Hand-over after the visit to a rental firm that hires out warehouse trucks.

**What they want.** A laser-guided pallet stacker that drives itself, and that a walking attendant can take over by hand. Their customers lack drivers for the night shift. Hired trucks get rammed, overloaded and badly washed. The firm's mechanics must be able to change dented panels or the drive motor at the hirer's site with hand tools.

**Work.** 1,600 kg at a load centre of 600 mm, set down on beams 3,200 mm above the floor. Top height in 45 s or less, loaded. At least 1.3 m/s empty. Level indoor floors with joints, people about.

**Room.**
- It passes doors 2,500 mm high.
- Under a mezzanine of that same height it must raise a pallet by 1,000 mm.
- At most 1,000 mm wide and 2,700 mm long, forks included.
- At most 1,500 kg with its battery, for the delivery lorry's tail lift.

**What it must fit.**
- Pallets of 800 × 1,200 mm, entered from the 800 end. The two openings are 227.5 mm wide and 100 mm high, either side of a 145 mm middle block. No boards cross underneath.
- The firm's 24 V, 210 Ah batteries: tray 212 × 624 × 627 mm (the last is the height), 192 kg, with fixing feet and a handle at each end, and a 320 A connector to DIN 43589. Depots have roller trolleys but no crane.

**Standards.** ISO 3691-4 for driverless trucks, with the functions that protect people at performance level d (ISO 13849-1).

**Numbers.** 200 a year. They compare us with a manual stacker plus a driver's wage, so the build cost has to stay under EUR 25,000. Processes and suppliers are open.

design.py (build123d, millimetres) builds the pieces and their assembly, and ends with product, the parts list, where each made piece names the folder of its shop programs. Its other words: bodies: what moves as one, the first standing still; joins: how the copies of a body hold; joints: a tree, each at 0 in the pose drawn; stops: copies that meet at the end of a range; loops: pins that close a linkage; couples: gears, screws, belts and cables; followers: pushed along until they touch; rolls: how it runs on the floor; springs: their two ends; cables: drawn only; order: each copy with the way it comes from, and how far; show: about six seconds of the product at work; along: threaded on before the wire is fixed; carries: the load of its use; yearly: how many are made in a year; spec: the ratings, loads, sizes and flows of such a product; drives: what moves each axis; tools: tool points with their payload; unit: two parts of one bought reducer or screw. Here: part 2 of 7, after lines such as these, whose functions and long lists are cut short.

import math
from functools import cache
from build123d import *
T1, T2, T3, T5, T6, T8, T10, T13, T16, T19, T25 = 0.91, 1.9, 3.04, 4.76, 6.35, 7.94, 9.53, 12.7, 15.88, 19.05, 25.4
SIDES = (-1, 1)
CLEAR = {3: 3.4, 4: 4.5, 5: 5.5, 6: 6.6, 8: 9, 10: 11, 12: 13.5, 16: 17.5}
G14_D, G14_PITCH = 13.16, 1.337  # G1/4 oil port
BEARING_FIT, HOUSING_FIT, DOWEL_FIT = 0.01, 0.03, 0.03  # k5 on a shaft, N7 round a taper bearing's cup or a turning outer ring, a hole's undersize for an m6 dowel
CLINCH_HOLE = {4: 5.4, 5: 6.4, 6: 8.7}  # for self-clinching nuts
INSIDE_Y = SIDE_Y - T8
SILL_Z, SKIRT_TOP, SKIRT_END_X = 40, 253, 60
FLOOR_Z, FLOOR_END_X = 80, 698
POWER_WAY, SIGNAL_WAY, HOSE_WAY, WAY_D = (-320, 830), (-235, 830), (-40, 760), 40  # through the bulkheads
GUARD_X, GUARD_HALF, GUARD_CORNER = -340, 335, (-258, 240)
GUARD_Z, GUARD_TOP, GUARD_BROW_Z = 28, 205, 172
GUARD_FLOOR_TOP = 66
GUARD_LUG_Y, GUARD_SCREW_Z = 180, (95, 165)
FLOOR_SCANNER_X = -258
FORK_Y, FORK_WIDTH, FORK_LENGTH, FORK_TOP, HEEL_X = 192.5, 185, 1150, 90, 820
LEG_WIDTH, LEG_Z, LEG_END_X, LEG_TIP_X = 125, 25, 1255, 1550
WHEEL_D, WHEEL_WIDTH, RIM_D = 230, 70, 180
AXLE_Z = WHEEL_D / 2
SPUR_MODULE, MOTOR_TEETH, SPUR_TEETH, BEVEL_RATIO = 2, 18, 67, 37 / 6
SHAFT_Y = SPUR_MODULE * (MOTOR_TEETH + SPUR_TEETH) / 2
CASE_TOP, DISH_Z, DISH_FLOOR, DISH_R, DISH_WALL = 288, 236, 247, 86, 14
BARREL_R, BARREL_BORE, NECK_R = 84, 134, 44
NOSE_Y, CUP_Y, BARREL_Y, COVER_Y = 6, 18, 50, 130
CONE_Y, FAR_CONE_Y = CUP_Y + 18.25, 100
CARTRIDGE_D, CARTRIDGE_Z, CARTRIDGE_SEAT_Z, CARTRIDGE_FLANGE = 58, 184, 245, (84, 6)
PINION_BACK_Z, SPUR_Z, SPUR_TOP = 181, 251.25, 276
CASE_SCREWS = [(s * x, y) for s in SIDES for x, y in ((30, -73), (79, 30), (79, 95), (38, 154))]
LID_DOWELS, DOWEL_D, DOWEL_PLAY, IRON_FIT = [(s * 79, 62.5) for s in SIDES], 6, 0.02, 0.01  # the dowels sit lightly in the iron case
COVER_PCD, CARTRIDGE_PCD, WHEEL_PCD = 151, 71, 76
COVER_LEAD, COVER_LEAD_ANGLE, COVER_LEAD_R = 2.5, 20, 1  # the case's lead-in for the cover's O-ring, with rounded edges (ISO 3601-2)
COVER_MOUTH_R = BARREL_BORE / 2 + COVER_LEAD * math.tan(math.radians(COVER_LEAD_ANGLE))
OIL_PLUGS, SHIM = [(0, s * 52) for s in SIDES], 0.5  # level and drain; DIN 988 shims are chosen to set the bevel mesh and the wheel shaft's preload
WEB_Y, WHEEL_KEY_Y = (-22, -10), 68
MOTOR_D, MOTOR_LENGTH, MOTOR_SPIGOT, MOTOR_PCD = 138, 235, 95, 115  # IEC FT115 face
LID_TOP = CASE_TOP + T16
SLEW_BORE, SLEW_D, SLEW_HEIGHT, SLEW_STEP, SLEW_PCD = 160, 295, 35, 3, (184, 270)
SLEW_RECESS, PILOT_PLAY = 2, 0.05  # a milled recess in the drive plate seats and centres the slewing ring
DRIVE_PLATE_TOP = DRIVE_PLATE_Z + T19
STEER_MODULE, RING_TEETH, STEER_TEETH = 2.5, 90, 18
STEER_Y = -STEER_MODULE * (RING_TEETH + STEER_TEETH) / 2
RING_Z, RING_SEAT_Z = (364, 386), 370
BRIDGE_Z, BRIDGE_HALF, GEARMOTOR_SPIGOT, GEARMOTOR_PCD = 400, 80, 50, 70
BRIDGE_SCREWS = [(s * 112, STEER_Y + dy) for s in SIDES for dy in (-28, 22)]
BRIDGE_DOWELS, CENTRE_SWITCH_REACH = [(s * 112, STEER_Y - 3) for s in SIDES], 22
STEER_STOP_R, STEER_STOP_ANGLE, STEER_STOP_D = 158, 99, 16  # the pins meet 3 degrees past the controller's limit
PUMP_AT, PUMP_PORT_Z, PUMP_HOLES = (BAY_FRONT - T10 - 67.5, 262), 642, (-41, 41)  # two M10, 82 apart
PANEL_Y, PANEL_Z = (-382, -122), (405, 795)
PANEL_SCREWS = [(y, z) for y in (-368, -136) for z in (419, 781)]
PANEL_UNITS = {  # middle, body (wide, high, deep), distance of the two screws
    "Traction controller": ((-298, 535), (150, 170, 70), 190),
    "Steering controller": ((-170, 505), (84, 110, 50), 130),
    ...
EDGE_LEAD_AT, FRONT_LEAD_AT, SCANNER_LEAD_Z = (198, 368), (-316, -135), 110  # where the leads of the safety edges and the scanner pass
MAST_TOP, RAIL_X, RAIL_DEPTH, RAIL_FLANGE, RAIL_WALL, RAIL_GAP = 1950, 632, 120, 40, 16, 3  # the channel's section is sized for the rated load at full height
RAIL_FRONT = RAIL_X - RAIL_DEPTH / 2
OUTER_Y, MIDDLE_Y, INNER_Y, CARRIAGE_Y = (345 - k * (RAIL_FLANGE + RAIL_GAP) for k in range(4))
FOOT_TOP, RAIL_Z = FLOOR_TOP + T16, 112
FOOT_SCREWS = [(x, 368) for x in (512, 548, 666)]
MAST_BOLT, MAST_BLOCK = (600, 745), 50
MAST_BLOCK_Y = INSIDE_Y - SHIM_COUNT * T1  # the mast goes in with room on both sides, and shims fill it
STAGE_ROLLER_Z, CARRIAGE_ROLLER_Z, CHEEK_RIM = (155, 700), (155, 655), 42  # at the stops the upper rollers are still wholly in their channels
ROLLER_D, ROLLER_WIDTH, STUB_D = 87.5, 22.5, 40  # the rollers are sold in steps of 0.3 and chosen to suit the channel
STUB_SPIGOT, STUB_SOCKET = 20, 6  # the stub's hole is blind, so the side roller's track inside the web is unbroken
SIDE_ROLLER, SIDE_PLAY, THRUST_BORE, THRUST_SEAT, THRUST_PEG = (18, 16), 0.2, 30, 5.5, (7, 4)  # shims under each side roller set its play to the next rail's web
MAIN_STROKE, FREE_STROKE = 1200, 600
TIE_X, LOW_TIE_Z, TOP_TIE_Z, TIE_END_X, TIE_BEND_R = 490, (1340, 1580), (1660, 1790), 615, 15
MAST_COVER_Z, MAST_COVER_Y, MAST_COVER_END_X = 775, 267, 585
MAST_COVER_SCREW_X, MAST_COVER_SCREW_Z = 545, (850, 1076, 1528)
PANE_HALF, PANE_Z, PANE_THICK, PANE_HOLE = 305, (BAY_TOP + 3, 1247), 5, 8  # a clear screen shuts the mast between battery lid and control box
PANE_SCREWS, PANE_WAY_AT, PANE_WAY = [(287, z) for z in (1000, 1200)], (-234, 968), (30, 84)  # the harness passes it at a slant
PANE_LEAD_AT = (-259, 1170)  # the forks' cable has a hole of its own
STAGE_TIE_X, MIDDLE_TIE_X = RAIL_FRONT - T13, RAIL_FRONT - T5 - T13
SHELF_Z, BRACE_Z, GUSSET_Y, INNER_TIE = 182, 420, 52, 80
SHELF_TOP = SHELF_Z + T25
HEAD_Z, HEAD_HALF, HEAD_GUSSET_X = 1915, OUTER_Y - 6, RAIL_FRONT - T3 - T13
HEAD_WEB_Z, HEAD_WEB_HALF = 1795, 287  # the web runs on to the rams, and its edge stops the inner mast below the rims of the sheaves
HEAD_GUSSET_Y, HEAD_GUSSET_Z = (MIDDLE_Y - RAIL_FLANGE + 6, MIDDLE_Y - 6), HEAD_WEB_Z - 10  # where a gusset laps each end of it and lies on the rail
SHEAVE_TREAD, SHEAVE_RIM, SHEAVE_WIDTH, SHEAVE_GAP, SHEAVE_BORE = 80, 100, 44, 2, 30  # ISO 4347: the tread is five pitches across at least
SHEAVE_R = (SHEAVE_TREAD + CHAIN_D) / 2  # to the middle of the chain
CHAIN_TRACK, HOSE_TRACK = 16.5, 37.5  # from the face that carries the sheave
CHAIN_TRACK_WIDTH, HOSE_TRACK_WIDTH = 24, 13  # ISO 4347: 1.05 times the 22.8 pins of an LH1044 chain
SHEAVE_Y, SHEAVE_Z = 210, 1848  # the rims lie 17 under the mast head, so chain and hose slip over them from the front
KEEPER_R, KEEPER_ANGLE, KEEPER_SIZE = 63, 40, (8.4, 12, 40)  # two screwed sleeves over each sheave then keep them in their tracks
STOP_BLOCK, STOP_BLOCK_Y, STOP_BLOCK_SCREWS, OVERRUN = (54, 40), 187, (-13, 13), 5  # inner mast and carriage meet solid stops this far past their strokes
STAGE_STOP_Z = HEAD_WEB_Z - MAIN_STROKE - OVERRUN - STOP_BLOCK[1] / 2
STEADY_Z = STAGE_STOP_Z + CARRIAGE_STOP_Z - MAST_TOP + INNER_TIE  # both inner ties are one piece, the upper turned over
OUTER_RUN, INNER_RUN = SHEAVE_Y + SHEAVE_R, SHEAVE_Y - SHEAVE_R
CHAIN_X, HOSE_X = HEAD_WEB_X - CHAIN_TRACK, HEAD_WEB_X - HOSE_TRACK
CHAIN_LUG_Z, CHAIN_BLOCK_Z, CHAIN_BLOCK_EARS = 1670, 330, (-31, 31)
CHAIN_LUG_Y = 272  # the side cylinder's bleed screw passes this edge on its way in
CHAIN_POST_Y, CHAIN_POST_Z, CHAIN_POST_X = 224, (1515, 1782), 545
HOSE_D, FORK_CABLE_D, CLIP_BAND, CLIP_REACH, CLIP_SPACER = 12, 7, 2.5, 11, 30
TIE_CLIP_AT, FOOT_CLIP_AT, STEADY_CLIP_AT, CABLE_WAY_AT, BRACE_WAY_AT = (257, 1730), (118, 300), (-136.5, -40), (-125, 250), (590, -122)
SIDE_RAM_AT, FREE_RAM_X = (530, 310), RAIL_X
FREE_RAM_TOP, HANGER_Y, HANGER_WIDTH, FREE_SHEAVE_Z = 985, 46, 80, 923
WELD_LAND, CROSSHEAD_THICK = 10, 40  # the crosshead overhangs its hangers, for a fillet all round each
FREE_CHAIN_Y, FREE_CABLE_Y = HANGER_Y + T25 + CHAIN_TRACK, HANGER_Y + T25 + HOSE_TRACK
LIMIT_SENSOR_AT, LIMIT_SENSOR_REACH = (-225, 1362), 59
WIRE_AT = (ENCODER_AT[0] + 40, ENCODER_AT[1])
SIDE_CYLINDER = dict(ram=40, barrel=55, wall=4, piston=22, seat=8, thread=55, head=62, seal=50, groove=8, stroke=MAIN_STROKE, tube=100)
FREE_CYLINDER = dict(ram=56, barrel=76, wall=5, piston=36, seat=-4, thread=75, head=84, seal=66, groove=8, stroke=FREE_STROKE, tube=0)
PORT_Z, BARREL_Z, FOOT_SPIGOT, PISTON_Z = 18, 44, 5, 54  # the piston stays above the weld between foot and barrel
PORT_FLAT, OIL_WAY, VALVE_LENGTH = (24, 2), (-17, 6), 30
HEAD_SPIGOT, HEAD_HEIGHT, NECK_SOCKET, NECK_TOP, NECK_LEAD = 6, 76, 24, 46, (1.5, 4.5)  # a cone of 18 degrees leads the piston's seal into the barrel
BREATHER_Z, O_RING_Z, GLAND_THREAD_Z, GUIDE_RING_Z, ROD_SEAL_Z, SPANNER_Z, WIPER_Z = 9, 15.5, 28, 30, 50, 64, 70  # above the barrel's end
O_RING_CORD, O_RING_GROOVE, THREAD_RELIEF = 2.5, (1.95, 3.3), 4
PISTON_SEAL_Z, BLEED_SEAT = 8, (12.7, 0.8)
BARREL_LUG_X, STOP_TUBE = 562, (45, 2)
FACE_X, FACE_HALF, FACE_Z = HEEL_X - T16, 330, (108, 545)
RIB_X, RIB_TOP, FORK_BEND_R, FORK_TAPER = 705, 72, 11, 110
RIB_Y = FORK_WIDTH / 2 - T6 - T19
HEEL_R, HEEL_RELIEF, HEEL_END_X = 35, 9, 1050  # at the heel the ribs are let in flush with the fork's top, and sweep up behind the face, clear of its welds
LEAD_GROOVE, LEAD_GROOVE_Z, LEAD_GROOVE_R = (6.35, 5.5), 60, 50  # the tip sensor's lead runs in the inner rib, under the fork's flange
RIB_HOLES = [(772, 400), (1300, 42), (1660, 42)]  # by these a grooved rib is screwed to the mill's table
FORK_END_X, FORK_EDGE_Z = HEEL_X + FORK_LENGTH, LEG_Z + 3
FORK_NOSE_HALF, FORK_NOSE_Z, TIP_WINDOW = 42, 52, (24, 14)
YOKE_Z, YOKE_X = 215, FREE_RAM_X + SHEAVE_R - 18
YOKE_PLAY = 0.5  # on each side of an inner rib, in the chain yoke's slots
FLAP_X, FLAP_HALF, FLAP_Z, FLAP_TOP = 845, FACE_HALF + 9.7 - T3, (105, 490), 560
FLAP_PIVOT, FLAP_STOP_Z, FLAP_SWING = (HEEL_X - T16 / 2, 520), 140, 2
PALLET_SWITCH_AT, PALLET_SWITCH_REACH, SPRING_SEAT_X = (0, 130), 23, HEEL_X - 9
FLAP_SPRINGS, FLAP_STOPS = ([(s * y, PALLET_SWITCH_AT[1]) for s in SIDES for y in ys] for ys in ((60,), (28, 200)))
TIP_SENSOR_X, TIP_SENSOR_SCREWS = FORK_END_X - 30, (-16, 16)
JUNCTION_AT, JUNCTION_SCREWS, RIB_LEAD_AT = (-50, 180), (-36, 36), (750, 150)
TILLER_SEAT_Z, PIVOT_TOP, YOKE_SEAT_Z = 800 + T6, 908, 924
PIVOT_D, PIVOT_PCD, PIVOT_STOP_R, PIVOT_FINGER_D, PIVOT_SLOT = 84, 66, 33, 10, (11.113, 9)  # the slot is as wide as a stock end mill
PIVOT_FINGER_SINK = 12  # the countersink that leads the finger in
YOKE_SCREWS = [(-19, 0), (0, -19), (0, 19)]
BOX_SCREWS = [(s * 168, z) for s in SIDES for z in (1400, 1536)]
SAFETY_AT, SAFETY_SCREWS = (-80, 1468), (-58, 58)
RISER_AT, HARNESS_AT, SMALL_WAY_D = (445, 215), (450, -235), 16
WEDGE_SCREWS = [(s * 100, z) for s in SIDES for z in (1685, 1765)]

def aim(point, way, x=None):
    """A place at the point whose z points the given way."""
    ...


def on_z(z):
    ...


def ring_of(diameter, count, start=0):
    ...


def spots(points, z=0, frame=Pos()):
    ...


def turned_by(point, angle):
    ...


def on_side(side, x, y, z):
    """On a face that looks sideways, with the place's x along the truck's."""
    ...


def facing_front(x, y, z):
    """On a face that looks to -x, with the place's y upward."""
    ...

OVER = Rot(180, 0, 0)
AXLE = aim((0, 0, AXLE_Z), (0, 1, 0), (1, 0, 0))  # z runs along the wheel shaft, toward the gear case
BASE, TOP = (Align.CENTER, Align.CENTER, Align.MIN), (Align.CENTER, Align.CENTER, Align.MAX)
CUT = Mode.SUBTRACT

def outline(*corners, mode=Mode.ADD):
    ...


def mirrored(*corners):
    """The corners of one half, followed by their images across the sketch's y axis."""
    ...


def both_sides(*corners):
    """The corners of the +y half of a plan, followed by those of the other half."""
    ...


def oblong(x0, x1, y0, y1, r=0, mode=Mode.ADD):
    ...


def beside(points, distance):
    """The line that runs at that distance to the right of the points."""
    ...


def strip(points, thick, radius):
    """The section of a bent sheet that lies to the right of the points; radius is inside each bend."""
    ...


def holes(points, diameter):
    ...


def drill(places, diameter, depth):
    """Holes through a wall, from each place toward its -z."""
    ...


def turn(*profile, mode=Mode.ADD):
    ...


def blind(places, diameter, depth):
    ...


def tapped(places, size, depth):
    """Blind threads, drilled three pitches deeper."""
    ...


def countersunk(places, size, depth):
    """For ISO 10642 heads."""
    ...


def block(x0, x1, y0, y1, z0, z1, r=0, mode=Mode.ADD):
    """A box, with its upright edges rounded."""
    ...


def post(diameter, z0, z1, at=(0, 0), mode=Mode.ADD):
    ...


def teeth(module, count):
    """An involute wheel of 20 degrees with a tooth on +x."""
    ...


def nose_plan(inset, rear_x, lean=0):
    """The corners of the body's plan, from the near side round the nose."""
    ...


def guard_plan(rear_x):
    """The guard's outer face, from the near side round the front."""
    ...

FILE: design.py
def make_guard_floor():
    with BuildPart() as plate:
        with BuildSketch():
            plan = beside(guard_plan(-112), T3)
            outline(plan[0], *((*p, 8) for p in plan[1:-1]), plan[-1])
            outline(*nose_plan(T2 - 1, SKIRT_END_X), mode=CUT)
            holes([(FLOOR_SCANNER_X, s * 35) for s in SIDES], CLEAR[5])
            holes([FRONT_LEAD_AT], SMALL_WAY_D)
        extrude(amount=T5)
    return plate.part


def make_guard_lug():
    with BuildPart() as lug:
        with BuildSketch():
            oblong(-20, 20, GUARD_FLOOR_TOP, GUARD_TOP - T3)
            holes([(0, z) for z in GUARD_SCREW_Z], 8)
        extrude(amount=T10)
    return lug.part


def make_guard_top():
    with BuildPart() as top:
        with BuildSketch(Plane.XZ):
            strip([(GUARD_X, GUARD_BROW_Z), (GUARD_CORNER[0] - 4, GUARD_TOP), (-100, GUARD_TOP)], T3, 8)
        extrude(amount=GUARD_HALF, both=True)
        with BuildSketch(Plane.XY.offset(GUARD_BROW_Z)):
            outline(*nose_plan(T2 - 1, SKIRT_END_X))
            outline(*both_sides((-238, 62, 8), (-190, 45, 8)))  # the scanner's display is read here
        extrude(amount=50, mode=CUT)
        slope = Vector(GUARD_CORNER[0] - 4 - GUARD_X, 0, GUARD_TOP - GUARD_BROW_Z)
        with BuildSketch(Plane((GUARD_X, 0, GUARD_BROW_Z), slope, slope.cross(Vector(0, 1, 0)))):
            for s in SIDES:
                outline((-1, s * GUARD_CORNER[1]), (slope.length - 4, s * (GUARD_HALF + 1)), (-1, s * (GUARD_HALF + 1)))
        extrude(amount=2 * T3, both=True, mode=CUT)
    return top.part


# Drive unit


def dish(r, z0, z1):
    block(-r, r, -r, SHAFT_Y + r, z0, z1, r)


def gear_case_body(stock=0):
    """The casting's outside, with stock on the faces that are milled."""
    with BuildPart() as body:
        dish(DISH_R, DISH_Z, CASE_TOP + stock)
        with BuildSketch(Plane.XZ):  # draft
            for s in SIDES:
                outline((0, DISH_Z), (s * 100, DISH_Z + 3), (s * 100, DISH_Z - 5), (0, DISH_Z - 5))
        extrude(amount=200, both=True, mode=CUT)
        post(2 * NECK_R, AXLE_Z, DISH_FLOOR, (0, SHAFT_Y))
        with Locations(AXLE):
            turn((0, NOSE_Y - stock), (44, NOSE_Y - stock), (47, 37, 6), (BARREL_R, 43, 5), (BARREL_R, COVER_Y + stock), (0, COVER_Y + stock))
    return body.part


def dish_pocket(top):
    with BuildPart() as pocket:
        dish(DISH_R - DISH_WALL, DISH_FLOOR, top)
        fillet(pocket.edges().group_by(Axis.Z)[0], 3)
    return pocket.part


def make_gear_case():
    with BuildPart() as case:  # oil stands in the barrel; the spur stage and the upper pinion bearing are packed with grease
        add(gear_case_body())
        add(dish_pocket(CASE_TOP), mode=CUT)
        with Locations(AXLE):  # for a 62 seal, a 30207 cup and the cover
            turn((0, 0), (31, 0), (31, CUP_Y), (36 - HOUSING_FIT / 2, CUP_Y), (36 - HOUSING_FIT / 2, BARREL_Y), (BARREL_BORE / 2 - 3, BARREL_Y, 3), (BARREL_BORE / 2 - 3, COVER_Y - 10), (BARREL_BORE / 2, COVER_Y - 10),
                 (BARREL_BORE / 2, COVER_Y - COVER_LEAD, COVER_LEAD_R), (COVER_MOUTH_R, COVER_Y, COVER_LEAD_R), (BARREL_R + 1, COVER_Y), (BARREL_R + 1, COVER_Y + 1), (0, COVER_Y + 1), mode=CUT)
        post(CARTRIDGE_D, AXLE_Z + 40, DISH_FLOOR, (0, SHAFT_Y), CUT)
        post(CARTRIDGE_FLANGE[0] + 2, CARTRIDGE_SEAT_Z, DISH_FLOOR, (0, SHAFT_Y), CUT)
        tapped(spots(CASE_SCREWS, CASE_TOP), 8, 18)
        blind(spots(LID_DOWELS, CASE_TOP), DOWEL_D - IRON_FIT, 14)
        tapped(spots(ring_of(CARTRIDGE_PCD, 4, 45), CARTRIDGE_SEAT_Z, Pos(0, SHAFT_Y)), 6, 13)
        tapped(spots(ring_of(COVER_PCD, 6), COVER_Y, AXLE), 6, 13)
    return case.part


def make_gear_lid():
    r = DISH_R + 5
    with BuildPart() as lid:  # it is bedded on liquid gasket
        with BuildSketch():
            oblong(-r, r, -r, SHAFT_Y + r, r)
            Circle(106)
            holes([(0, 0)], MOTOR_SPIGOT)
            holes(ring_of(MOTOR_PCD, 4, 45), 8)
            holes(LID_DOWELS, DOWEL_D + DOWEL_PLAY)
            holes(ring_of(SLEW_PCD[0], 8), 10)
            holes([(0, STEER_STOP_R)], STEER_STOP_D - DOWEL_FIT)
        extrude(amount=T16)
        countersunk(spots(CASE_SCREWS, T16), 8, T16)
    return lid.part


def make_gear_cover():
    r, cup, seat = BARREL_BORE / 2 - 0.05, FAR_CONE_Y + 17.25 + SHIM, (62 - HOUSING_FIT) / 2
    with BuildPart() as cover:  # carries the 30206 cup; the groove takes a 2.5 O-ring
        turn((0, COVER_Y + 10), (0, COVER_Y + 1), (27, COVER_Y + 1), (27, cup), (seat, cup), (seat, FAR_CONE_Y + 3), (32, FAR_CONE_Y + 2), (39, FAR_CONE_Y + 2), (39, COVER_Y - 9), (r - 1, COVER_Y - 9), (r, COVER_Y - 8),
             (r, COVER_Y - 6), (r - 1.95, COVER_Y - 6), (r - 1.95, COVER_Y - 2.7), (r, COVER_Y - 2.7), (r, COVER_Y), (BARREL_R, COVER_Y), (BARREL_R, COVER_Y + 9), (BARREL_R - 1, COVER_Y + 10))
        drill(spots(ring_of(COVER_PCD, 6), COVER_Y + 10), CLEAR[6], 10)
        drill(spots(OIL_PLUGS, COVER_Y + 10), 12, 19)
    return cover.part


def make_cartridge():
    r, seat, (flange, thick) = CARTRIDGE_D / 2 - 0.015, (47 - HOUSING_FIT) / 2, CARTRIDGE_FLANGE
    low, high, top = PINION_BACK_Z + 15.25, SPUR_Z - 15.25, CARTRIDGE_SEAT_Z + thick
    with BuildPart() as sleeve:  # two 30204 cups, back to back
        turn((24.3, CARTRIDGE_Z), (r - 1, CARTRIDGE_Z), (r, CARTRIDGE_Z + 1), (r, CARTRIDGE_SEAT_Z), (flange / 2, CARTRIDGE_SEAT_Z), (flange / 2, top), (24.3, top), (seat, top - 0.8),
             (seat, high), (20.5, high), (20.5, low), (seat, low), (seat, CARTRIDGE_Z + 0.8))
        with Locations(*spots(ring_of(CARTRIDGE_PCD, 4, 45), top)):
            Hole(CLEAR[6] / 2, thick)
    return sleeve.part


def make_wheel_shaft():
    near, far, end = 17.5 + BEARING_FIT / 2, 15 + BEARING_FIT / 2, FAR_CONE_Y + 15.5
    with BuildPart() as shaft:
        turn((0, WEB_Y[0]), (21.4, WEB_Y[0]), (22.4, WEB_Y[0] + 1), (22.4, WEB_Y[1]), (50, WEB_Y[1]), (50, 3), (20, 3), (20, CUP_Y - 0.5), (19.3, CUP_Y + 1.25), (near, CUP_Y + 1.25),
             (near, FAR_CONE_Y - 1.5), (near - 1, FAR_CONE_Y - 0.5), (far, FAR_CONE_Y - 0.5), (far, end - 1), (far - 1, end), (0, end))
        with BuildSketch(Plane((12.5, 0, WHEEL_KEY_Y), (0, 0, 1), (1, 0, 0))):  # DIN 6885 key 10 x 8
            SlotOverall(40, 10)
        extrude(amount=10, mode=CUT)
        drill(spots(ring_of(WHEEL_PCD, 5), 3), 10, 13)
        tapped([Pos(0, 0, end)], 10, 20)
    return shaft.part


def make_shaft_washer():
    with BuildPart() as washer:
        with BuildSketch():
            Circle(19)
            holes([(0, 0)], CLEAR[10])
        extrude(amount=T5)
    return washer.part


def make_wheel_hub():
    r, h = RIM_D / 2 + 0.045, WHEEL_WIDTH / 2
    with BuildPart() as hub:
        turn((22.5, WEB_Y[0]), (66, WEB_Y[0]), (74, -h), (r - 1, -h), (r, 1 - h), (r, h - 1), (r - 1, h), (78, h), (74, WEB_Y[1] + 4), (70, WEB_Y[1]), (23.3, WEB_Y[1]), (22.5, WEB_Y[1] - 0.8))
        drill(spots(ring_of(WHEEL_PCD, 5), WEB_Y[1]), CLEAR[10], WEB_Y[1] - WEB_Y[0])
    return hub.part


MOTOR_KEY, SPUR_KEY, STEER_KEY = (14, 5, 9.3), (20, 6, 12.8), (19, 6, 12.3)  # bore, DIN 6885 keyway's width, its top from the axis
MOTOR_PINION_Z, SPUR_RIM_Z, STEER_PINION_Z = (256, 280), 258, (362.5, 388)

def keyed_bore(key, z0, z1):
    bore, width, top = key
    turn((0, z0), (bore / 2 + 0.5, z0), (bore / 2, z0 + 0.5), (bore / 2, z1 - 0.5), (bore / 2 + 0.5, z1), (0, z1), mode=CUT)
    block(0, top, -width / 2, width / 2, z0, z1, mode=CUT)


def make_motor_pinion():
    with BuildPart() as gear:
        with BuildSketch(Plane.XY.offset(MOTOR_PINION_Z[0])):
            teeth(SPUR_MODULE, MOTOR_TEETH)
        extrude(amount=MOTOR_PINION_Z[1] - MOTOR_PINION_Z[0])
        keyed_bore(MOTOR_KEY, *MOTOR_PINION_Z)
    return gear.part


def make_spur_wheel():
    with BuildPart() as gear:
        with BuildSketch(Plane.XY.offset(SPUR_RIM_Z)):
            teeth(SPUR_MODULE, SPUR_TEETH)
        extrude(amount=SPUR_TOP - SPUR_RIM_Z)
        post(30, SPUR_Z, SPUR_RIM_Z)
        keyed_bore(SPUR_KEY, SPUR_Z, SPUR_TOP)
    return gear.part


def make_ring_gear():
    seat, r = LID_TOP + SLEW_HEIGHT, (SLEW_BORE - PILOT_PLAY) / 2
    with BuildPart() as gear:
        with BuildSketch(Plane.XY.offset(RING_Z[0])):
            teeth(STEER_MODULE, RING_TEETH)
        extrude(amount=RING_Z[1] - RING_Z[0])
        turn((0, seat - 4), (r - 0.8, seat - 4), (r, seat - 3.2), (r, seat), (104, seat), (104, RING_Z[0]), (0, RING_Z[0]))
        turn((0, seat - 5), (76, seat - 5), (76, RING_SEAT_Z), (102, RING_SEAT_Z), (102, RING_Z[1]), (0, RING_Z[1]), mode=CUT)
        drill(spots(ring_of(SLEW_PCD[0], 8), RING_SEAT_Z), CLEAR[10], RING_SEAT_Z - seat)
    return gear.part


def make_steering_pinion():
    with BuildPart() as gear:
        with BuildSketch(Plane.XY.offset(STEER_PINION_Z[0])):
            teeth(STEER_MODULE, STEER_TEETH)
        extrude(amount=STEER_PINION_Z[1] - STEER_PINION_Z[0])
        post(36, STEER_PINION_Z[1], BRIDGE_Z - 1)
        keyed_bore(STEER_KEY, STEER_PINION_Z[0], BRIDGE_Z - 1)
        drill([STEER_SET_SCREW], 5, 10)
    return gear.part


STEER_SET_SCREW = aim((0, -18, STEER_PINION_Z[1] + 5.5), (0, -1, 0))


def make_steering_bridge():
    x, foot = BRIDGE_HALF, BRIDGE_SCREWS[-1][0] + 16
    with BuildPart() as bridge:
        with BuildSketch(Plane.XZ.offset(-STEER_Y - 42)):
            strip([(foot, DRIVE_PLATE_TOP), (x, DRIVE_PLATE_TOP), (x, BRIDGE_Z), (-x, BRIDGE_Z), (-x, DRIVE_PLATE_TOP), (-foot, DRIVE_PLATE_TOP)], T5, 7)
        extrude(amount=90)
        seat = Pos(0, STEER_Y, BRIDGE_Z + T5)
        drill([seat], GEARMOTOR_SPIGOT + PILOT_PLAY, T5)  # it is bored, and the dowels' holes are reamed, after bending
        drill(spots(BRIDGE_DOWELS, DRIVE_PLATE_TOP + T5), DOWEL_D + DOWEL_PLAY, T5)
        drill(spots(ring_of(GEARMOTOR_PCD, 4, 45), 0, seat), CLEAR[6], T5)
        drill(spots(BRIDGE_SCREWS, DRIVE_PLATE_TOP + T5), CLEAR[8], T5)
    return bridge.part


def make_pump_spacer():
    with BuildPart() as plate:
        with BuildSketch():
            RectangleRounded(120, 38, 5)
            holes([(d, 0) for d in PUMP_HOLES], CLEAR[10])
        extrude(amount=T10)
    return plate.part


def unit_screws(name):
    (y, z), _, span = PANEL_UNITS[name]
    return [(y, z + s * span / 2) for s in SIDES]


def make_controller_panel():
    with BuildPart() as panel:
        with BuildSketch():
            oblong(*PANEL_Y, *PANEL_Z, 8)
            holes(PANEL_SCREWS, CLEAR[6])
            holes([p for name in PANEL_UNITS for p in unit_screws(name)], 5)
        extrude(amount=T8)
    return panel.part


# Mast


def rail(length, stub_heights=()):
    """A mast channel: its back lies on y = 0 and it opens toward +y."""
    h = RAIL_DEPTH / 2
    with BuildPart() as part:
        with BuildSketch():
            outline(*mirrored((h, 0), (h, RAIL_FLANGE), (h - RAIL_WALL, RAIL_FLANGE), (h - RAIL_WALL, RAIL_WALL)))
        extrude(amount=length)
        if stub_heights:
            blind([on_side(-1, 0, 0, z) for z in stub_heights], STUB_SPIGOT, STUB_SOCKET)
    return part.part


def make_outer_rail():
    return rail(MAST_TOP - FOOT_TOP)


def make_stage_rail():
    return rail(MAST_TOP - RAIL_Z, [z - RAIL_Z for z in STAGE_ROLLER_Z])


def make_mast_foot():
    with BuildPart() as foot:
        with BuildSketch():
            oblong(TIE_X + 2, FLOOR_END_X, 272, INSIDE_Y - 6, 6)
            holes(FOOT_SCREWS, CLEAR[12])
            holes([SIDE_RAM_AT], 20.5)
        extrude(amount=T16)
    return foot.part


def make_mast_block():
    with BuildPart() as part:
        Box(MAST_BLOCK, MAST_BLOCK, MAST_BLOCK_Y - OUTER_Y, align=TOP)
        tapped([Pos()], 16, 28)
    return part.part


def make_mast_shim():
    with BuildPart() as shim:
        with BuildSketch():
            RectangleRounded(MAST_BLOCK, MAST_BLOCK, 4)
            holes([(0, 0)], CLEAR[16])
        extrude(amount=T1)
    return shim.part


def outer_tie(z0, z1):
    y = OUTER_Y + T8
    with BuildPart() as tie:
        with BuildSketch(Plane.XY.offset(z0)):
            strip([(TIE_END_X, -y), (TIE_X, -y), (TIE_X, y), (TIE_END_X, y)], T8, TIE_BEND_R)
        extrude(amount=z1 - z0)
    return tie.part


def safety_screws():
    return [(SAFETY_AT[0], SAFETY_AT[1] + d) for d in SAFETY_SCREWS]


def barrel_screws():
    return [on_side(s, BARREL_LUG_X, OUTER_Y + T8, FOOT_TOP + barrel_top(SIDE_CYLINDER) - NECK_SOCKET / 2) for s in SIDES]


def make_lower_tie():
    with BuildPart() as tie:
        add(outer_tie(*LOW_TIE_Z))
        drill([facing_front(TIE_X, y, z) for y, z in BOX_SCREWS], 6, T8)
        drill([facing_front(TIE_X, y, z) for y, z in safety_screws()], 5, T8)
        drill([facing_front(TIE_X, *LIMIT_SENSOR_AT)], 12, T8)
        drill([on_side(s, MAST_COVER_SCREW_X, OUTER_Y + T8, MAST_COVER_SCREW_Z[-1]) for s in SIDES], 6, T8)
        countersunk(barrel_screws(), 8, T8)
    return tie.part


def make_upper_tie():
    with BuildPart() as tie:
        add(outer_tie(*TOP_TIE_Z))
        drill([facing_front(TIE_X, y, z) for y, z in WEDGE_SCREWS], CLEAR[8], T8)
        drill([facing_front(TIE_X, y, z) for y, z in mirrored(TIE_CLIP_AT)], 6, T8)
    return tie.part


def make_cover_tab():
    with BuildPart() as tab:
        with BuildSketch():
            oblong(-15, 38, -20, 20, 4)
            holes([(0, 0)], 6)
        extrude(amount=T8)
    return tab.part


def make_chain_post():
    x, (low, high) = TIE_X + T8, CHAIN_POST_Z
    with BuildPart() as plate:  # it spans both ties, so the chain's pull doesn't twist either
        with BuildSketch():
            outline((x, low), (x + 15, low), (CHAIN_POST_X, LOW_TIE_Z[1], 30), (CHAIN_POST_X, CHAIN_LUG_Z + T25 + 15, 10), (x + 15, high), (x, high))
        extrude(amount=T13)
    return plate.part


def make_chain_lug():
    x, y = TIE_X + T8, CHAIN_POST_Y + T13
    with BuildPart() as lug:  # the hose or cable passes its cut corner
        with BuildSketch():
            outline((x, y), (CHAIN_POST_X, y), (CHAIN_POST_X, CHAIN_LUG_Y, 6), (CHAIN_X - 8, CHAIN_LUG_Y, 4), (x + 10, OUTER_RUN + 2, 4), (x, OUTER_RUN + 2))
            holes([(CHAIN_X, OUTER_RUN)], CLEAR[12])
        extrude(amount=T25)
    return lug.part


def cross_tie(half, z0, z1):
    oblong(-half, half, z0, z1, 4)


def make_middle_tie():
    with BuildPart() as tie:
        with BuildSketch():
            cross_tie(MIDDLE_Y - 20, RAIL_Z + 4, SHELF_Z - 4)
        extrude(amount=T13)
    return tie.part


def make_tie_spacer():
    with BuildPart() as spacer:  # it holds the middle tie clear of the inner rails
        with BuildSketch():
            oblong(-14, 14, RAIL_Z, SHELF_Z, 2)
        extrude(amount=T5)
    return spacer.part


def make_limit_flag():
    y, z = LIMIT_SENSOR_AT[0], LIMIT_SENSOR_AT[1] - MAIN_STROKE
    with BuildPart() as flag:  # its upper edge reaches the switch 12 before the end of the stroke
        with BuildSketch():
            oblong(y - 20, y + 20, z - 38, z + 12, 4)
        extrude(amount=T5)
    return flag.part


def make_mast_head():
    front, rear, y = TIE_X + T8 + 4, HEAD_GUSSET_X + T13, MIDDLE_Y - RAIL_FLANGE
    with BuildPart() as head:
        with BuildSketch():
            outline(*both_sides((front, HEAD_HALF, 15), (rear, HEAD_HALF, 4), (rear, MIDDLE_Y, 2), (RAIL_FRONT, MIDDLE_Y), (RAIL_FRONT, y), (HEAD_GUSSET_X, y, 8)))
        extrude(amount=T25)
        countersunk([Pos(SIDE_RAM_AT[0], s * SIDE_RAM_AT[1], T25) for s in SIDES], 12, T25)
    return head.part


def keeper_screws():
    return [(s * SHEAVE_Y + dy, SHEAVE_Z + dz) for s in SIDES for dy, dz in (turned_by((0, KEEPER_R), a * KEEPER_ANGLE) for a in SIDES)]


def make_head_web():
    with BuildPart() as web:  # the inner mast's stop blocks meet its lower edge
        with BuildSketch():
            outline(*mirrored((HEAD_WEB_HALF, HEAD_WEB_Z, 5), (HEAD_WEB_HALF, HEAD_Z)))
            holes([(s * SHEAVE_Y, SHEAVE_Z) for s in SIDES], SHEAVE_BORE)
            holes(keeper_screws(), 8)
        extrude(amount=T13)
    return web.part


def make_head_gusset():
    (inner, outer), end = HEAD_GUSSET_Y, HEAD_HALF - 6
    with BuildPart() as gusset:  # it carries the web on behind the ram
        with BuildSketch():
            outline((inner, HEAD_GUSSET_Z), (outer, HEAD_GUSSET_Z), (end, HEAD_Z - 30, 20), (end, HEAD_Z), (inner, HEAD_Z))
        extrude(amount=T13)
    return gusset.part


def make_gusset_spacer():
    with BuildPart() as spacer:  # it holds the gusset clear of the outer rail
        with BuildSketch():
            oblong(*HEAD_GUSSET_Y, HEAD_GUSSET_Z, HEAD_Z)
        extrude(amount=T3)
    return spacer.part


def chain_block_screws():
    return [(s * INNER_RUN + d, CHAIN_BLOCK_Z + T25 / 2) for s in SIDES for d in CHAIN_BLOCK_EARS]


def make_inner_foot_tie():
    with BuildPart() as tie:
        with BuildSketch():
            oblong(12 - INNER_Y, INNER_Y - 12, SHELF_TOP, BRACE_Z)
            oblong(-22, 22, SHELF_Z, SHELF_TOP + PORT_Z + 22, 10, CUT)  # for the cylinder's hose
            holes(chain_block_screws(), 12)
            holes(mirrored(FOOT_CLIP_AT), 6)
            holes([CABLE_WAY_AT], WAY_D)
        extrude(amount=T13)
    return tie.part


def make_inner_tie():
    with BuildPart() as tie:
        with BuildSketch():
            oblong(12 - INNER_Y, INNER_Y - 12, -INNER_TIE, 0)
            holes([STEADY_CLIP_AT], 6)
            holes([(s * STOP_BLOCK_Y + d, STAGE_STOP_Z - STEADY_Z) for s in SIDES for d in STOP_BLOCK_SCREWS], 10)
        extrude(amount=T13)
    return tie.part


def make_stop_block():
    with BuildPart() as part:  # it is screwed on once the stage or the carriage has been slid in
        with BuildSketch():
            RectangleRounded(*STOP_BLOCK, 3)
        extrude(amount=T19)
        countersunk([Pos(d, 0, T19) for d in STOP_BLOCK_SCREWS], 10, T19)
    return part.part


def shelf_outline():
    """Shelf and brace are welded to the face and the tip of each rail's front flange. With the foot tie and two gussets they make a box."""
    tip, flange = INNER_Y - RAIL_FLANGE, RAIL_FRONT + RAIL_WALL - 1
    outline(*both_sides((STAGE_TIE_X, INNER_Y - 12), (RAIL_FRONT, INNER_Y - 12), (RAIL_FRONT, tip), (flange, tip), (flange, CARRIAGE_Y - T16 - 5, 25), (YOKE_X - 4, GUSSET_Y - 2, 6), (FREE_RAM_X + 56, GUSSET_Y - 8, 20)))


def make_cylinder_shelf():
    with BuildPart() as shelf:
        with BuildSketch():
            shelf_outline()
            holes([(FREE_RAM_X, 0)], 20.5)
        extrude(amount=T25)
    return shelf.part


def make_shelf_brace():
    with BuildPart() as brace:
        with BuildSketch():
            shelf_outline()
            holes([(FREE_RAM_X, 0)], FREE_CYLINDER["barrel"] + 3)
            holes([BRACE_WAY_AT], 25)
        extrude(amount=T25)
    return brace.part


def make_shelf_gusset():
    with BuildPart() as gusset:
        with BuildSketch():
            oblong(RAIL_FRONT, FREE_RAM_X + 10, SHELF_TOP, BRACE_Z)
        extrude(amount=T13)
    return gusset.part


def make_cylinder_steady():
    half = FREE_CHAIN_Y + 22
    with BuildPart() as plate:
        with BuildSketch():
            outline(*both_sides((STAGE_TIE_X, half), (FREE_RAM_X - 22, half, 15), (FREE_RAM_X, 53, 10), (FREE_RAM_X + 56, 52, 44)))
            holes([(FREE_RAM_X, 0)], FREE_CYLINDER["barrel"] + 0.6)
            holes([(FREE_RAM_X - SHEAVE_R, s * FREE_CHAIN_Y) for s in SIDES], CLEAR[12])
        extrude(amount=T25)
    return plate.part


def make_chain_block():
    back = STAGE_TIE_X - CHAIN_X
    with BuildPart() as part:
        with BuildSketch():
            outline(*both_sides((-14, 15, 10), (back - 18, 17, 3), (back - 18, 45), (back, 45)))
            holes([(0, 0)], CLEAR[12])
        extrude(amount=T25)
        drill([facing_front(back - 18, d, T25 / 2) for d in CHAIN_BLOCK_EARS], CLEAR[12], 18)
    return part.part


def stub(diameter, spigot, reach, collar, seat, groove):
    """An axle whose spigot reaches into a plate at z = 0, with a DIN 471 groove (diameter, width) behind the bearing."""
    r, s, root, z = diameter / 2 + BEARING_FIT / 2, spigot / 2 - 0.05, groove[0] / 2, collar + seat
    end = z + groove[1] + 2.6
    turn((0, -reach), (s - 1, -reach), (s, 1 - reach), (s, 0), (diameter / 2 + 4, 0), (diameter / 2 + 4, collar), (r, collar), (r, z), (root, z), (root, z + groove[1]),
         (r, z + groove[1]), (r, end - 0.8), (r - 0.8, end), (0, end))


ROLLER_SEAT, SHEAVE_SEAT = (5, 16), (SHEAVE_GAP + 4.65, 23.8)  # collar, bearing's width
ROLLER_GROOVE, SHEAVE_GROOVE = (37.5, 1.85), (28.6, 1.6)


def make_roller_stub():
    with BuildPart() as part:  # a fillet of 4 runs round its collar, on the rail's back; the jig clocks it by the hole for the side roller's peg
        stub(STUB_D, STUB_SPIGOT, STUB_SOCKET - 1, *ROLLER_SEAT, ROLLER_GROOVE)
        post(THRUST_BORE, THRUST_SEAT, RAIL_FLANGE, mode=CUT)
        blind([Pos(THRUST_PEG[0], 0, THRUST_SEAT)], THRUST_PEG[1] + 0.2, 5)
    return part.part


def make_sheave_stub():
    with BuildPart() as part:  # it is plug-welded
        stub(SHEAVE_BORE, SHEAVE_BORE, 9, *SHEAVE_SEAT, SHEAVE_GROOVE)
    return part.part


def make_sheave():
    rim, floor, (start, width) = SHEAVE_RIM / 2, SHEAVE_TREAD / 2, SHEAVE_SEAT
    near, far, seat = SHEAVE_GAP, SHEAVE_GAP + SHEAVE_WIDTH, (62 - HOUSING_FIT) / 2
    track = lambda z, wide: ((rim, z - wide / 2), (floor, z - wide / 2), (floor, z + wide / 2), (rim, z + wide / 2))
    with BuildPart() as sheave:  # one track for the leaf chain, with an induction-hardened tread, one for a hose or cable; 3206 bearing behind a DIN 472 ring
        turn((31.6, near), (rim - 0.5, near), (rim, near + 0.5), *track(CHAIN_TRACK, CHAIN_TRACK_WIDTH), *track(HOSE_TRACK, HOSE_TRACK_WIDTH), (rim, far - 0.5), (rim - 0.5, far),
             (27.5, far), (27.5, start + width), (seat, start + width), (seat, start), (32.5, start), (32.5, start - 2.15), (seat, start - 2.15), (seat, near + 0.6))
    return sheave.part


def make_crosshead():
    with BuildPart() as bar:
        Box(HANGER_WIDTH + 2 * WELD_LAND, 2 * (HANGER_Y + T25 + WELD_LAND), CROSSHEAD_THICK, align=BASE)
        countersunk([on_z(CROSSHEAD_THICK)], 12, CROSSHEAD_THICK)
    return bar.part


def make_sheave_hanger():
    with BuildPart() as plate:
        with BuildSketch():
            outline(*mirrored((HANGER_WIDTH / 2, -42, 35), (HANGER_WIDTH / 2, FREE_RAM_TOP - FREE_SHEAVE_Z)))
            holes([(0, 0)], SHEAVE_BORE)
        extrude(amount=T25)
    return plate.part


def mast_cover(side):
    y = OUTER_Y + T8 + T2
    with BuildPart() as cover:
        with BuildSketch(Plane.XY.offset(MAST_COVER_Z)):
            strip([(TIE_X - T2, MAST_COVER_Y), (TIE_X - T2, y), (MAST_COVER_END_X, y)], T2, TIE_BEND_R + T8)
        extrude(amount=MAST_TOP - MAST_COVER_Z)
        drill([on_side(1, MAST_COVER_SCREW_X, y, z) for z in MAST_COVER_SCREW_Z], CLEAR[6], T2)
        drill([facing_front(TIE_X - T2, *p) for p in PANE_SCREWS], CLINCH_HOLE[6], T2)
        if side < 0:
            mirror(about=Plane.XZ, mode=Mode.REPLACE)
    return cover.part


def make_near_mast_cover():
    return mast_cover(-1)


def make_far_mast_cover():
    return mast_cover(1)


def pane_screws():
    return [(s * y, z) for s in SIDES for y, z in PANE_SCREWS]


def make_mast_guard():
    with BuildPart() as pane:  # its holes leave it room to grow with the heat
        with BuildSketch():
            oblong(-PANE_HALF, PANE_HALF, *PANE_Z)
            holes(pane_screws(), PANE_HOLE)
            holes([PANE_LEAD_AT], SMALL_WAY_D)
            with Locations(PANE_WAY_AT):
                SlotOverall(*PANE_WAY[::-1], rotation=90, mode=CUT)
        extrude(amount=PANE_THICK)
    return pane.part


# Single-acting cylinders. The centre one is sealed at its piston and has the larger area, so the free lift comes first


SEAL_LEAD = (0.45, 2)


def barrel_top(c):
    return PISTON_Z + c["piston"] + c["tube"] + c["stroke"] + HEAD_SPIGOT


def ram_z(c):
    return PISTON_Z + c["piston"] + c["seat"]


def bore_r(c):
    return c["barrel"] / 2 - c["wall"]


def land_r(c):
    """Where the gland's O-ring seals in the neck. The piston's seal passes it, its holes and the thread without touching."""
    return bore_r(c) + NECK_LEAD[0]


def cylinder_port(c):
    return aim((c["barrel"] / 2 - PORT_FLAT[1], 0, PORT_Z), (1, 0, 0), (0, 0, 1))


def cylinder_foot(c):
    r, spigot, bevel, top = c["barrel"] / 2, bore_r(c) - 0.1, c["wall"] - 1, BARREL_Z + FOOT_SPIGOT
    core, deep = round(G14_D - G14_PITCH, 1) / 2, r - PORT_FLAT[1] - OIL_WAY[0] + 2
    with BuildPart() as foot:  # it is bevelled for the weld; its spigot centres the barrel, and its nose is the ram's lower stop
        turn((0, -12), (9, -12), (10, -11), (10, 0), (r, 0), (r, BARREL_Z - bevel), (r - bevel, BARREL_Z), (spigot, BARREL_Z), (spigot, top - 1), (spigot - 1, top), (12, top), (12, PISTON_Z - 0.5), (11.5, PISTON_Z), (0, PISTON_Z))
        with Locations(cylinder_port(c)):  # G1/4 port, ISO 1179-1
            Box(PORT_FLAT[0], r, 3, align=BASE, mode=CUT)
            turn((0, 1), (G14_D / 2, 1), (G14_D / 2, -14.5), (core, -14.5), (core, -deep), (0, -deep - 0.6 * core), mode=CUT)
        drill([Pos(OIL_WAY[0], 0, top)], OIL_WAY[1], top - PORT_Z)
    return foot.part


def cylinder_barrel(c):
    r, out, top = bore_r(c), c["barrel"] / 2, barrel_top(c)
    with BuildPart() as tube:  # cylinder tube that is sold honed to H8
        turn((r, BARREL_Z), (out, BARREL_Z), (out, top), (r + SEAL_LEAD[0], top), (r, top - SEAL_LEAD[1]))
    return tube.part


def cylinder_neck(c):
    socket, land, thread, out, relief = c["barrel"] / 2 + 0.1, land_r(c), c["thread"] / 2, c["head"] / 2, GLAND_THREAD_Z - THREAD_RELIEF
    with BuildPart() as neck:  # it is welded on at the foot of its socket, away from the thread
        turn((socket, -NECK_SOCKET), (out, -NECK_SOCKET), (out, NECK_TOP), (thread, NECK_TOP), (thread, GLAND_THREAD_Z), (thread + 0.25, GLAND_THREAD_Z), (thread + 0.25, relief),
             (land + 1.1, relief), (land, relief - 3), (land, NECK_LEAD[1]), (bore_r(c), 0), (socket, 0))
    return neck.part


def cylinder_gland(c):
    nose, land, thread, out, relief = bore_r(c) - 1, land_r(c) - 0.05, c["thread"] / 2, c["head"] / 2, NECK_TOP - THREAD_RELIEF
    ram, guide, wiper, root, groove_top = c["ram"] / 2 + 0.15, c["ram"] / 2 + 1.55, c["ram"] / 2 + 4, land_r(c) - O_RING_GROOVE[0], O_RING_Z + O_RING_GROOVE[1]
    with BuildPart() as gland:  # grooves for the O-ring, the guide ring and the wiper; its nose is the ram's upper stop
        turn((ram + 0.5, -HEAD_SPIGOT), (nose - 0.3, -HEAD_SPIGOT), (nose, 0.3 - HEAD_SPIGOT), (nose, O_RING_Z - 2.5), (land - 0.5, O_RING_Z - 2.5), (land, O_RING_Z - 2), (land, O_RING_Z), (root, O_RING_Z),
             (root, groove_top), (land, groove_top), (land, GLAND_THREAD_Z), (thread - 1.2, GLAND_THREAD_Z), (thread, GLAND_THREAD_Z + 1.2), (thread, relief), (thread - 1.2, relief), (thread - 1.2, NECK_TOP),
             (out, NECK_TOP), (out, HEAD_HEIGHT - 2), (out - 2, HEAD_HEIGHT), (wiper, HEAD_HEIGHT), (wiper, WIPER_Z),
             (ram, WIPER_Z), (ram, GUIDE_RING_Z + 10), (guide, GUIDE_RING_Z + 10), (guide, GUIDE_RING_Z), (ram, GUIDE_RING_Z), (ram, 0.5 - HEAD_SPIGOT))
        blind([aim((s * out, 0, SPANNER_Z), (s, 0, 0)) for s in SIDES], 6, 4)  # for a hook spanner
    return gland.part


def ram(c, length):
    with BuildPart() as rod:
        r = c["ram"] / 2
        turn((0, 0), (r - SEAL_LEAD[0], 0), (r, SEAL_LEAD[1]), (r, length), (0, length))  # it stands with z = 0 on top: that end leads into the gland's seals
        tapped([Pos(0, 0, length), OVER], 12, 24)
    return rod.part


def make_side_foot():
    return cylinder_foot(SIDE_CYLINDER)


def make_side_barrel():
    return cylinder_barrel(SIDE_CYLINDER)


BLEED = aim((SIDE_CYLINDER["head"] / 2 - BLEED_SEAT[1], 0, BREATHER_Z), (1, 0, 0), (0, 0, 1))


def make_side_neck():
    with BuildPart() as neck:
        add(cylinder_neck(SIDE_CYLINDER))
        with Locations(BLEED):  # a flat for the bleed screw's seal
            Box(BLEED_SEAT[0], 30, 3, align=BASE, mode=CUT)
        drill([BLEED], 6, 12)
    return neck.part


def make_side_gland():
    with BuildPart() as gland:
        add(cylinder_gland(SIDE_CYLINDER))
        post(SIDE_CYLINDER["seal"], ROD_SEAL_Z, ROD_SEAL_Z + SIDE_CYLINDER["groove"], mode=CUT)  # for the U-cup
    return gland.part


def make_barrel_lug():
    with BuildPart() as lug:  # screwed to the lower tie, it holds the barrel's top, so only the ram's free length can buckle
        with BuildSketch():
            oblong(SIDE_RAM_AT[0] + 12, RAIL_FRONT - 3, OUTER_Y - 20, OUTER_Y)
            holes([SIDE_RAM_AT], SIDE_CYLINDER["head"])
        extrude(amount=T16)
        drill([on_side(1, BARREL_LUG_X, OUTER_Y, T16 / 2)], 8, 20)
    return lug.part


def make_side_piston():
    r, high, top = bore_r(SIDE_CYLINDER) - 0.1, SIDE_CYLINDER["piston"], ram_z(SIDE_CYLINDER) - PISTON_Z
    with BuildPart() as piston:  # oil passes through four holes, so the ram's own section lifts
        turn((CLEAR[12] / 2, 0), (r - 1, 0), (r, 1), (r, high), (r - 9, high), (r - 9, top), (CLEAR[12] / 2, top))
        countersunk([OVER], 12, top)
        drill(spots(ring_of(2 * bore_r(SIDE_CYLINDER) - 10, 4, 45), high), 5, high)
    return piston.part


def make_stop_tube():
    (outside, wall), length = STOP_TUBE, SIDE_CYLINDER["tube"]
    with BuildPart() as tube:  # it rides on the piston, and keeps that far from the guide ring when the ram is out
        post(outside, 0, length)
        post(outside - 2 * wall, 0, length, mode=CUT)
        drill([aim((outside / 2, 0, z), (1, 0, 0)) for z in (6, length - 6)], 6, outside)  # oil passes here
    return tube.part


def make_side_ram():
    return ram(SIDE_CYLINDER, HEAD_Z - FOOT_TOP - ram_z(SIDE_CYLINDER))


def make_centre_foot():
    return cylinder_foot(FREE_CYLINDER)


def make_centre_barrel():
    return cylinder_barrel(FREE_CYLINDER)


def make_centre_neck():
    with BuildPart() as neck:
        add(cylinder_neck(FREE_CYLINDER))
        drill([aim((FREE_CYLINDER["head"] / 2, 0, BREATHER_Z), (1, 0, 0))], 4, 12)  # the rod side breathes here
    return neck.part


def make_centre_gland():
    return cylinder_gland(FREE_CYLINDER)


def make_centre_piston():
    r, high, seat = bore_r(FREE_CYLINDER) - 0.1, FREE_CYLINDER["piston"], ram_z(FREE_CYLINDER) - PISTON_Z
    pilot, root, groove_top = FREE_CYLINDER["ram"] / 2 + 0.03, FREE_CYLINDER["seal"] / 2 - 5, PISTON_SEAL_Z + FREE_CYLINDER["groove"]
    with BuildPart() as piston:  # its face toward the oil is closed: a recess centres it on the ram, and a stud in a blind thread holds it
        turn((0, 0), (r - 1, 0), (r, 1), (r, PISTON_SEAL_Z), (root, PISTON_SEAL_Z), (root, groove_top), (r, groove_top), (r, high), (pilot + 0.5, high), (pilot, high - 0.5), (pilot, seat), (0, seat))
        tapped([on_z(seat)], 12, 18)
    return piston.part

def make_centre_ram():
    return ram(FREE_CYLINDER, FREE_RAM_TOP - SHELF_TOP - ram_z(FREE_CYLINDER))


# Carriage and forks


def make_carriage_cheek():
    low, high = CARRIAGE_ROLLER_Z[0] - CHEEK_RIM, CARRIAGE_ROLLER_Z[1] + CHEEK_RIM
    front, nose = RAIL_X - 38, RAIL_FRONT + 4
    with BuildPart() as cheek:  # its nose meets the stop block at the top of the inner mast
        with BuildSketch():
            outline((front, low, 25), (FACE_X, low), (FACE_X, FACE_Z[1] - 15), (RAIL_X + 45, high, 40), (nose, high, 3), (nose, high - 35, 10), (front, high - 70, 30))
            holes([(RAIL_X, z) for z in CARRIAGE_ROLLER_Z], STUB_SPIGOT)
            oblong(RAIL_X, FACE_X - 60, 300, 470, 40, CUT)
        extrude(amount=T16)
    return cheek.part


def make_carriage_face():
    with BuildPart() as face:
        with BuildSketch():
            oblong(-FACE_HALF, FACE_HALF, *FACE_Z, 8)
            oblong(-85, 85, 345, 490, 30, CUT)
            holes([PALLET_SWITCH_AT], 12)
            holes(FLAP_STOPS, 8)
            holes([(JUNCTION_AT[0] + d, JUNCTION_AT[1]) for d in JUNCTION_SCREWS], 5)
        extrude(amount=T16)
        blind(spots(FLAP_SPRINGS, T16), 15, HEEL_X - SPRING_SEAT_X)
        tapped([aim((s * FACE_HALF, z, T16 / 2), (s, 0, 0)) for s in SIDES for z in (FLAP_PIVOT[1], FLAP_STOP_Z)], 8, 16)
    return face.part


YOKE_CLIP = aim((YOKE_X, -FREE_CABLE_Y - FORK_CABLE_D / 2 - CLIP_REACH, T25 / 2), (-1, 0, 0), (0, 1, 0))


def make_chain_yoke():
    x, y, rib = FREE_RAM_X + SHEAVE_R, CARRIAGE_Y - T16, FORK_Y - FORK_WIDTH / 2 + T6
    inner, outer = rib - YOKE_PLAY, rib + T19 + YOKE_PLAY
    with BuildPart() as plate:
        with BuildSketch():
            outline(*both_sides((x + 14, 52, 8), (YOKE_X, 56, 4), (YOKE_X, y), (FACE_X, y), (FACE_X, outer), (RIB_X, outer), (RIB_X, inner), (FACE_X, inner)))
            holes([(x, s * FREE_CHAIN_Y) for s in SIDES], CLEAR[12])
            holes([WIRE_AT], 6)
        extrude(amount=T25)
        tapped([YOKE_CLIP], 6, 10)
    return plate.part


RIB_END_X = FORK_END_X - FORK_TAPER - 40


def make_fork_rib():
    top, throat = FACE_Z[1] - 10, FACE_X - HEEL_RELIEF
    with BuildPart() as rib:
        with BuildSketch():
            outline((RIB_X, LEG_Z, 25), (RIB_END_X - 160, LEG_Z, 100), (RIB_END_X, 45), (RIB_END_X, RIB_TOP), (HEEL_END_X, RIB_TOP, 2), (HEEL_END_X, FORK_TOP),
                    (throat, FORK_TOP, HEEL_R), (throat, FORK_TOP + 55, HEEL_R), (FACE_X, FORK_TOP + 70), (FACE_X, top), (FACE_X - 45, top, 20), (RIB_X, 260, 60))
        extrude(amount=T19)
    return rib.part


def lead_rib(side):
    """An inner rib. The fork's flange closes its groove to a duct, on the side away from the leg."""
    (x, z), (wide, deep) = RIB_LEAD_AT, LEAD_GROOVE
    with BuildPart() as rib:
        add(make_fork_rib())
        with BuildSketch(Plane.XY.offset((T19 - deep) * (side > 0))):
            strip(beside([(x, z), (x, LEAD_GROOVE_Z), (RIB_END_X + wide, LEAD_GROOVE_Z)], -wide / 2), wide, LEAD_GROOVE_R - wide / 2)
            with Locations(RIB_LEAD_AT):
                Circle(wide / 2)
        extrude(amount=deep, mode=CUT)
        drill(spots(RIB_HOLES, T19), CLEAR[6], T19)
    return rib.part


def make_near_lead_rib():
    return lead_rib(-1)


def make_far_lead_rib():
    return lead_rib(1)


def fork_nose_plan():
    """The nose's outer face. It starts at the channel's full width, and its inner edges touch the flanges' ends."""
    tip, h = FORK_END_X - FORK_TAPER, FORK_WIDTH / 2
    start = tip + T6 * math.sin(math.atan2(h - FORK_NOSE_HALF, FORK_TAPER - T6 / 2))
    return both_sides((start, h), (FORK_END_X, FORK_NOSE_HALF))


def make_fork_nose():
    plan = fork_nose_plan()
    with BuildPart() as nose:  # it guides a pallet onto the fork, carries the tongue and shields the sensor
        with BuildSketch(Plane.XY.offset(FORK_NOSE_Z)):
            strip(plan, T6, FORK_BEND_R)
        extrude(amount=FORK_TOP - FORK_NOSE_Z)
        for s, start, corner in ((1, *plan[:2]), (-1, *plan[:1:-1])):
            along = Vector(*corner) - Vector(*start)
            flank = Plane(Vector(*start), along, along.cross(Vector(0, 0, 1)))
            with BuildSketch(flank):  # the ramp
                outline((0, FORK_EDGE_Z), (along.length - 20, FORK_NOSE_Z), (0, FORK_NOSE_Z))
            extrude(amount=T6, dir=flank.z_dir * s)
            with BuildSketch(flank):  # its top runs out into the channel's bend
                outline((0, FORK_TOP - T6 - FORK_BEND_R), (18, FORK_TOP), (0, FORK_TOP))
            extrude(amount=T6, both=True, mode=CUT)
        with BuildSketch(Plane.YZ.offset(FORK_END_X)):
            with Locations((0, FORK_TOP - T6 - 14)):
                SlotOverall(*TIP_WINDOW)
        extrude(amount=-T6, mode=CUT)
    return nose.part


def make_fork():
    h, tip = FORK_WIDTH / 2, FORK_END_X - FORK_TAPER
    flat = h - T6 - FORK_BEND_R
    (x0, y0), (x1, y1) = beside(fork_nose_plan(), T6)[:2]
    with BuildPart() as fork:
        with BuildSketch(Plane.YZ.offset(HEEL_END_X)):
            strip([(-h, FORK_EDGE_Z), (-h, FORK_TOP), (h, FORK_TOP), (h, FORK_EDGE_Z)], T6, FORK_BEND_R)
        extrude(amount=tip - HEEL_END_X)
        with BuildSketch(Plane.XY.offset(FORK_TOP - T6)):
            outline(*both_sides((tip, flat), (x0 + (x1 - x0) * (y0 - flat) / (y0 - y1), flat), (x1, y1, FORK_BEND_R)))  # the tongue fills the nose
            oblong(RIB_X + 10, HEEL_END_X, -RIB_Y, RIB_Y)  # top and flanges run on past the heel, welded along the ribs and ground flush on top
        extrude(amount=T6)
        for s in SIDES:
            with BuildSketch(Plane.XZ.offset(-s * (h - T6))):
                outline((FACE_X - 40, FORK_EDGE_Z, 15), (HEEL_END_X, FORK_EDGE_Z), (HEEL_END_X, FORK_TOP - T6 - FORK_BEND_R), (FACE_X - 40, FORK_TOP - T6 - FORK_BEND_R, 15))
            extrude(amount=T6, dir=(0, s, 0))
        countersunk([Pos(TIP_SENSOR_X, y, FORK_TOP) for y in TIP_SENSOR_SCREWS], 4, T6)
    return fork.part


def flap_stop_slot():
    """The two ends of the slot in which the flap's lower screws stand."""
    x, z = FLAP_PIVOT
    dx, dz = turned_by((0, FLAP_STOP_Z - z), FLAP_SWING)
    return (x, FLAP_STOP_Z), (x + dx, z + dz)


def make_pallet_flap():
    y, back = FLAP_HALF + T3, FACE_X - 18
    with BuildPart() as flap:
        with BuildSketch(Plane.XY.offset(FLAP_Z[0])):
            strip([(back, y), (FLAP_X, y), (FLAP_X, -y), (back, -y)], T3, 4)
        extrude(amount=FLAP_Z[1] - FLAP_Z[0])
        for s in SIDES:
            with BuildSketch(Plane.XZ.offset(-s * FLAP_HALF)):
                outline((back, FLAP_Z[1]), (FLAP_X - T3 - 4, FLAP_Z[1]), (FLAP_X - T3 - 4, FLAP_TOP, 40), (back, FLAP_TOP, 8))
            extrude(amount=T3, dir=(0, s, 0))
        with BuildSketch(Plane.XZ):
            with Locations(FLAP_PIVOT):
                Circle(5.1)
            a, b = (Vector(*p) for p in flap_stop_slot())
            with Locations((a + b) / 2):
                SlotCenterToCenter((b - a).length - 0.9, 11, rotation=FLAP_SWING / 2)
        extrude(amount=y + 1, both=True, mode=CUT)
        drill([aim((FLAP_X, y, z), (1, 0, 0)) for y, z in FLAP_SPRINGS], 6, T3)
    return flap.part


FLAP_SPRING = dict(wire=1.25, outer=14, active_coils=9, free_length=44, fitted_length=FLAP_X - T3 - SPRING_SEAT_X)


def coil(sizes):
    with BuildPart() as spring:
        post(sizes["outer"], 0, sizes["fitted_length"])
        post(sizes["outer"] - 2 * sizes["wire"], 0, sizes["fitted_length"], mode=CUT)
    return spring.part


def make_flap_spring():
    return coil(FLAP_SPRING)


# Tiller


PIVOT_SLOT_ANGLE = 90 - math.degrees((PIVOT_SLOT[0] - PIVOT_FINGER_D) / 2 / PIVOT_STOP_R)


def make_pivot_housing():
    z, r, seat = TILLER_SEAT_Z, PIVOT_D / 2, (47 - BEARING_FIT) / 2
    with BuildPart() as housing:  # two 6005 bearings; the ends of the slot stop the swing
        turn((24.2, z), (r - 1, z), (r, z + 1), (r, PIVOT_TOP - 1), (r - 1, PIVOT_TOP), (24.2, PIVOT_TOP), (seat, PIVOT_TOP - 0.7), (seat, PIVOT_TOP - 12), (18, PIVOT_TOP - 12),
             (18, z + 16), (seat, z + 16), (seat, z + 0.7))
        with BuildSketch(Plane.XY.offset(PIVOT_TOP)):
            SlotArc(Edge.make_circle(PIVOT_STOP_R, start_angle=-PIVOT_SLOT_ANGLE, end_angle=PIVOT_SLOT_ANGLE), PIVOT_SLOT[0])
        extrude(amount=-PIVOT_SLOT[1], mode=CUT)
        tapped(spots(ring_of(PIVOT_PCD, 4, 45), -z, OVER), 8, 12)
    return housing.part


def make_pivot_shaft():
    r, low, groove = 12.5 + BEARING_FIT / 2, TILLER_SEAT_Z - 26, TILLER_SEAT_Z + 4
    with BuildPart() as shaft:  # hollow for the tiller's cable
        turn((7, low), (r - 1.5, low), (r - 0.5, low + 1), (r - 0.5, groove - 4), (r, groove - 3.5), (r, groove - 1.3), (11.95, groove - 1.3), (11.95, groove), (r, groove), (r, PIVOT_TOP),
             (14.2, PIVOT_TOP), (14.2, PIVOT_TOP + 2), (PIVOT_D / 2, PIVOT_TOP + 2), (PIVOT_D / 2, YOKE_SEAT_Z), (7, YOKE_SEAT_Z))
        drill(spots(YOKE_SCREWS, YOKE_SEAT_Z), 6, YOKE_SEAT_Z - PIVOT_TOP - 2)
        with Locations((PIVOT_STOP_R, 0, YOKE_SEAT_Z)):
            CounterSinkHole((PIVOT_FINGER_D - DOWEL_FIT) / 2, PIVOT_FINGER_SINK / 2, YOKE_SEAT_Z - PIVOT_TOP, 90)
    return shaft.part
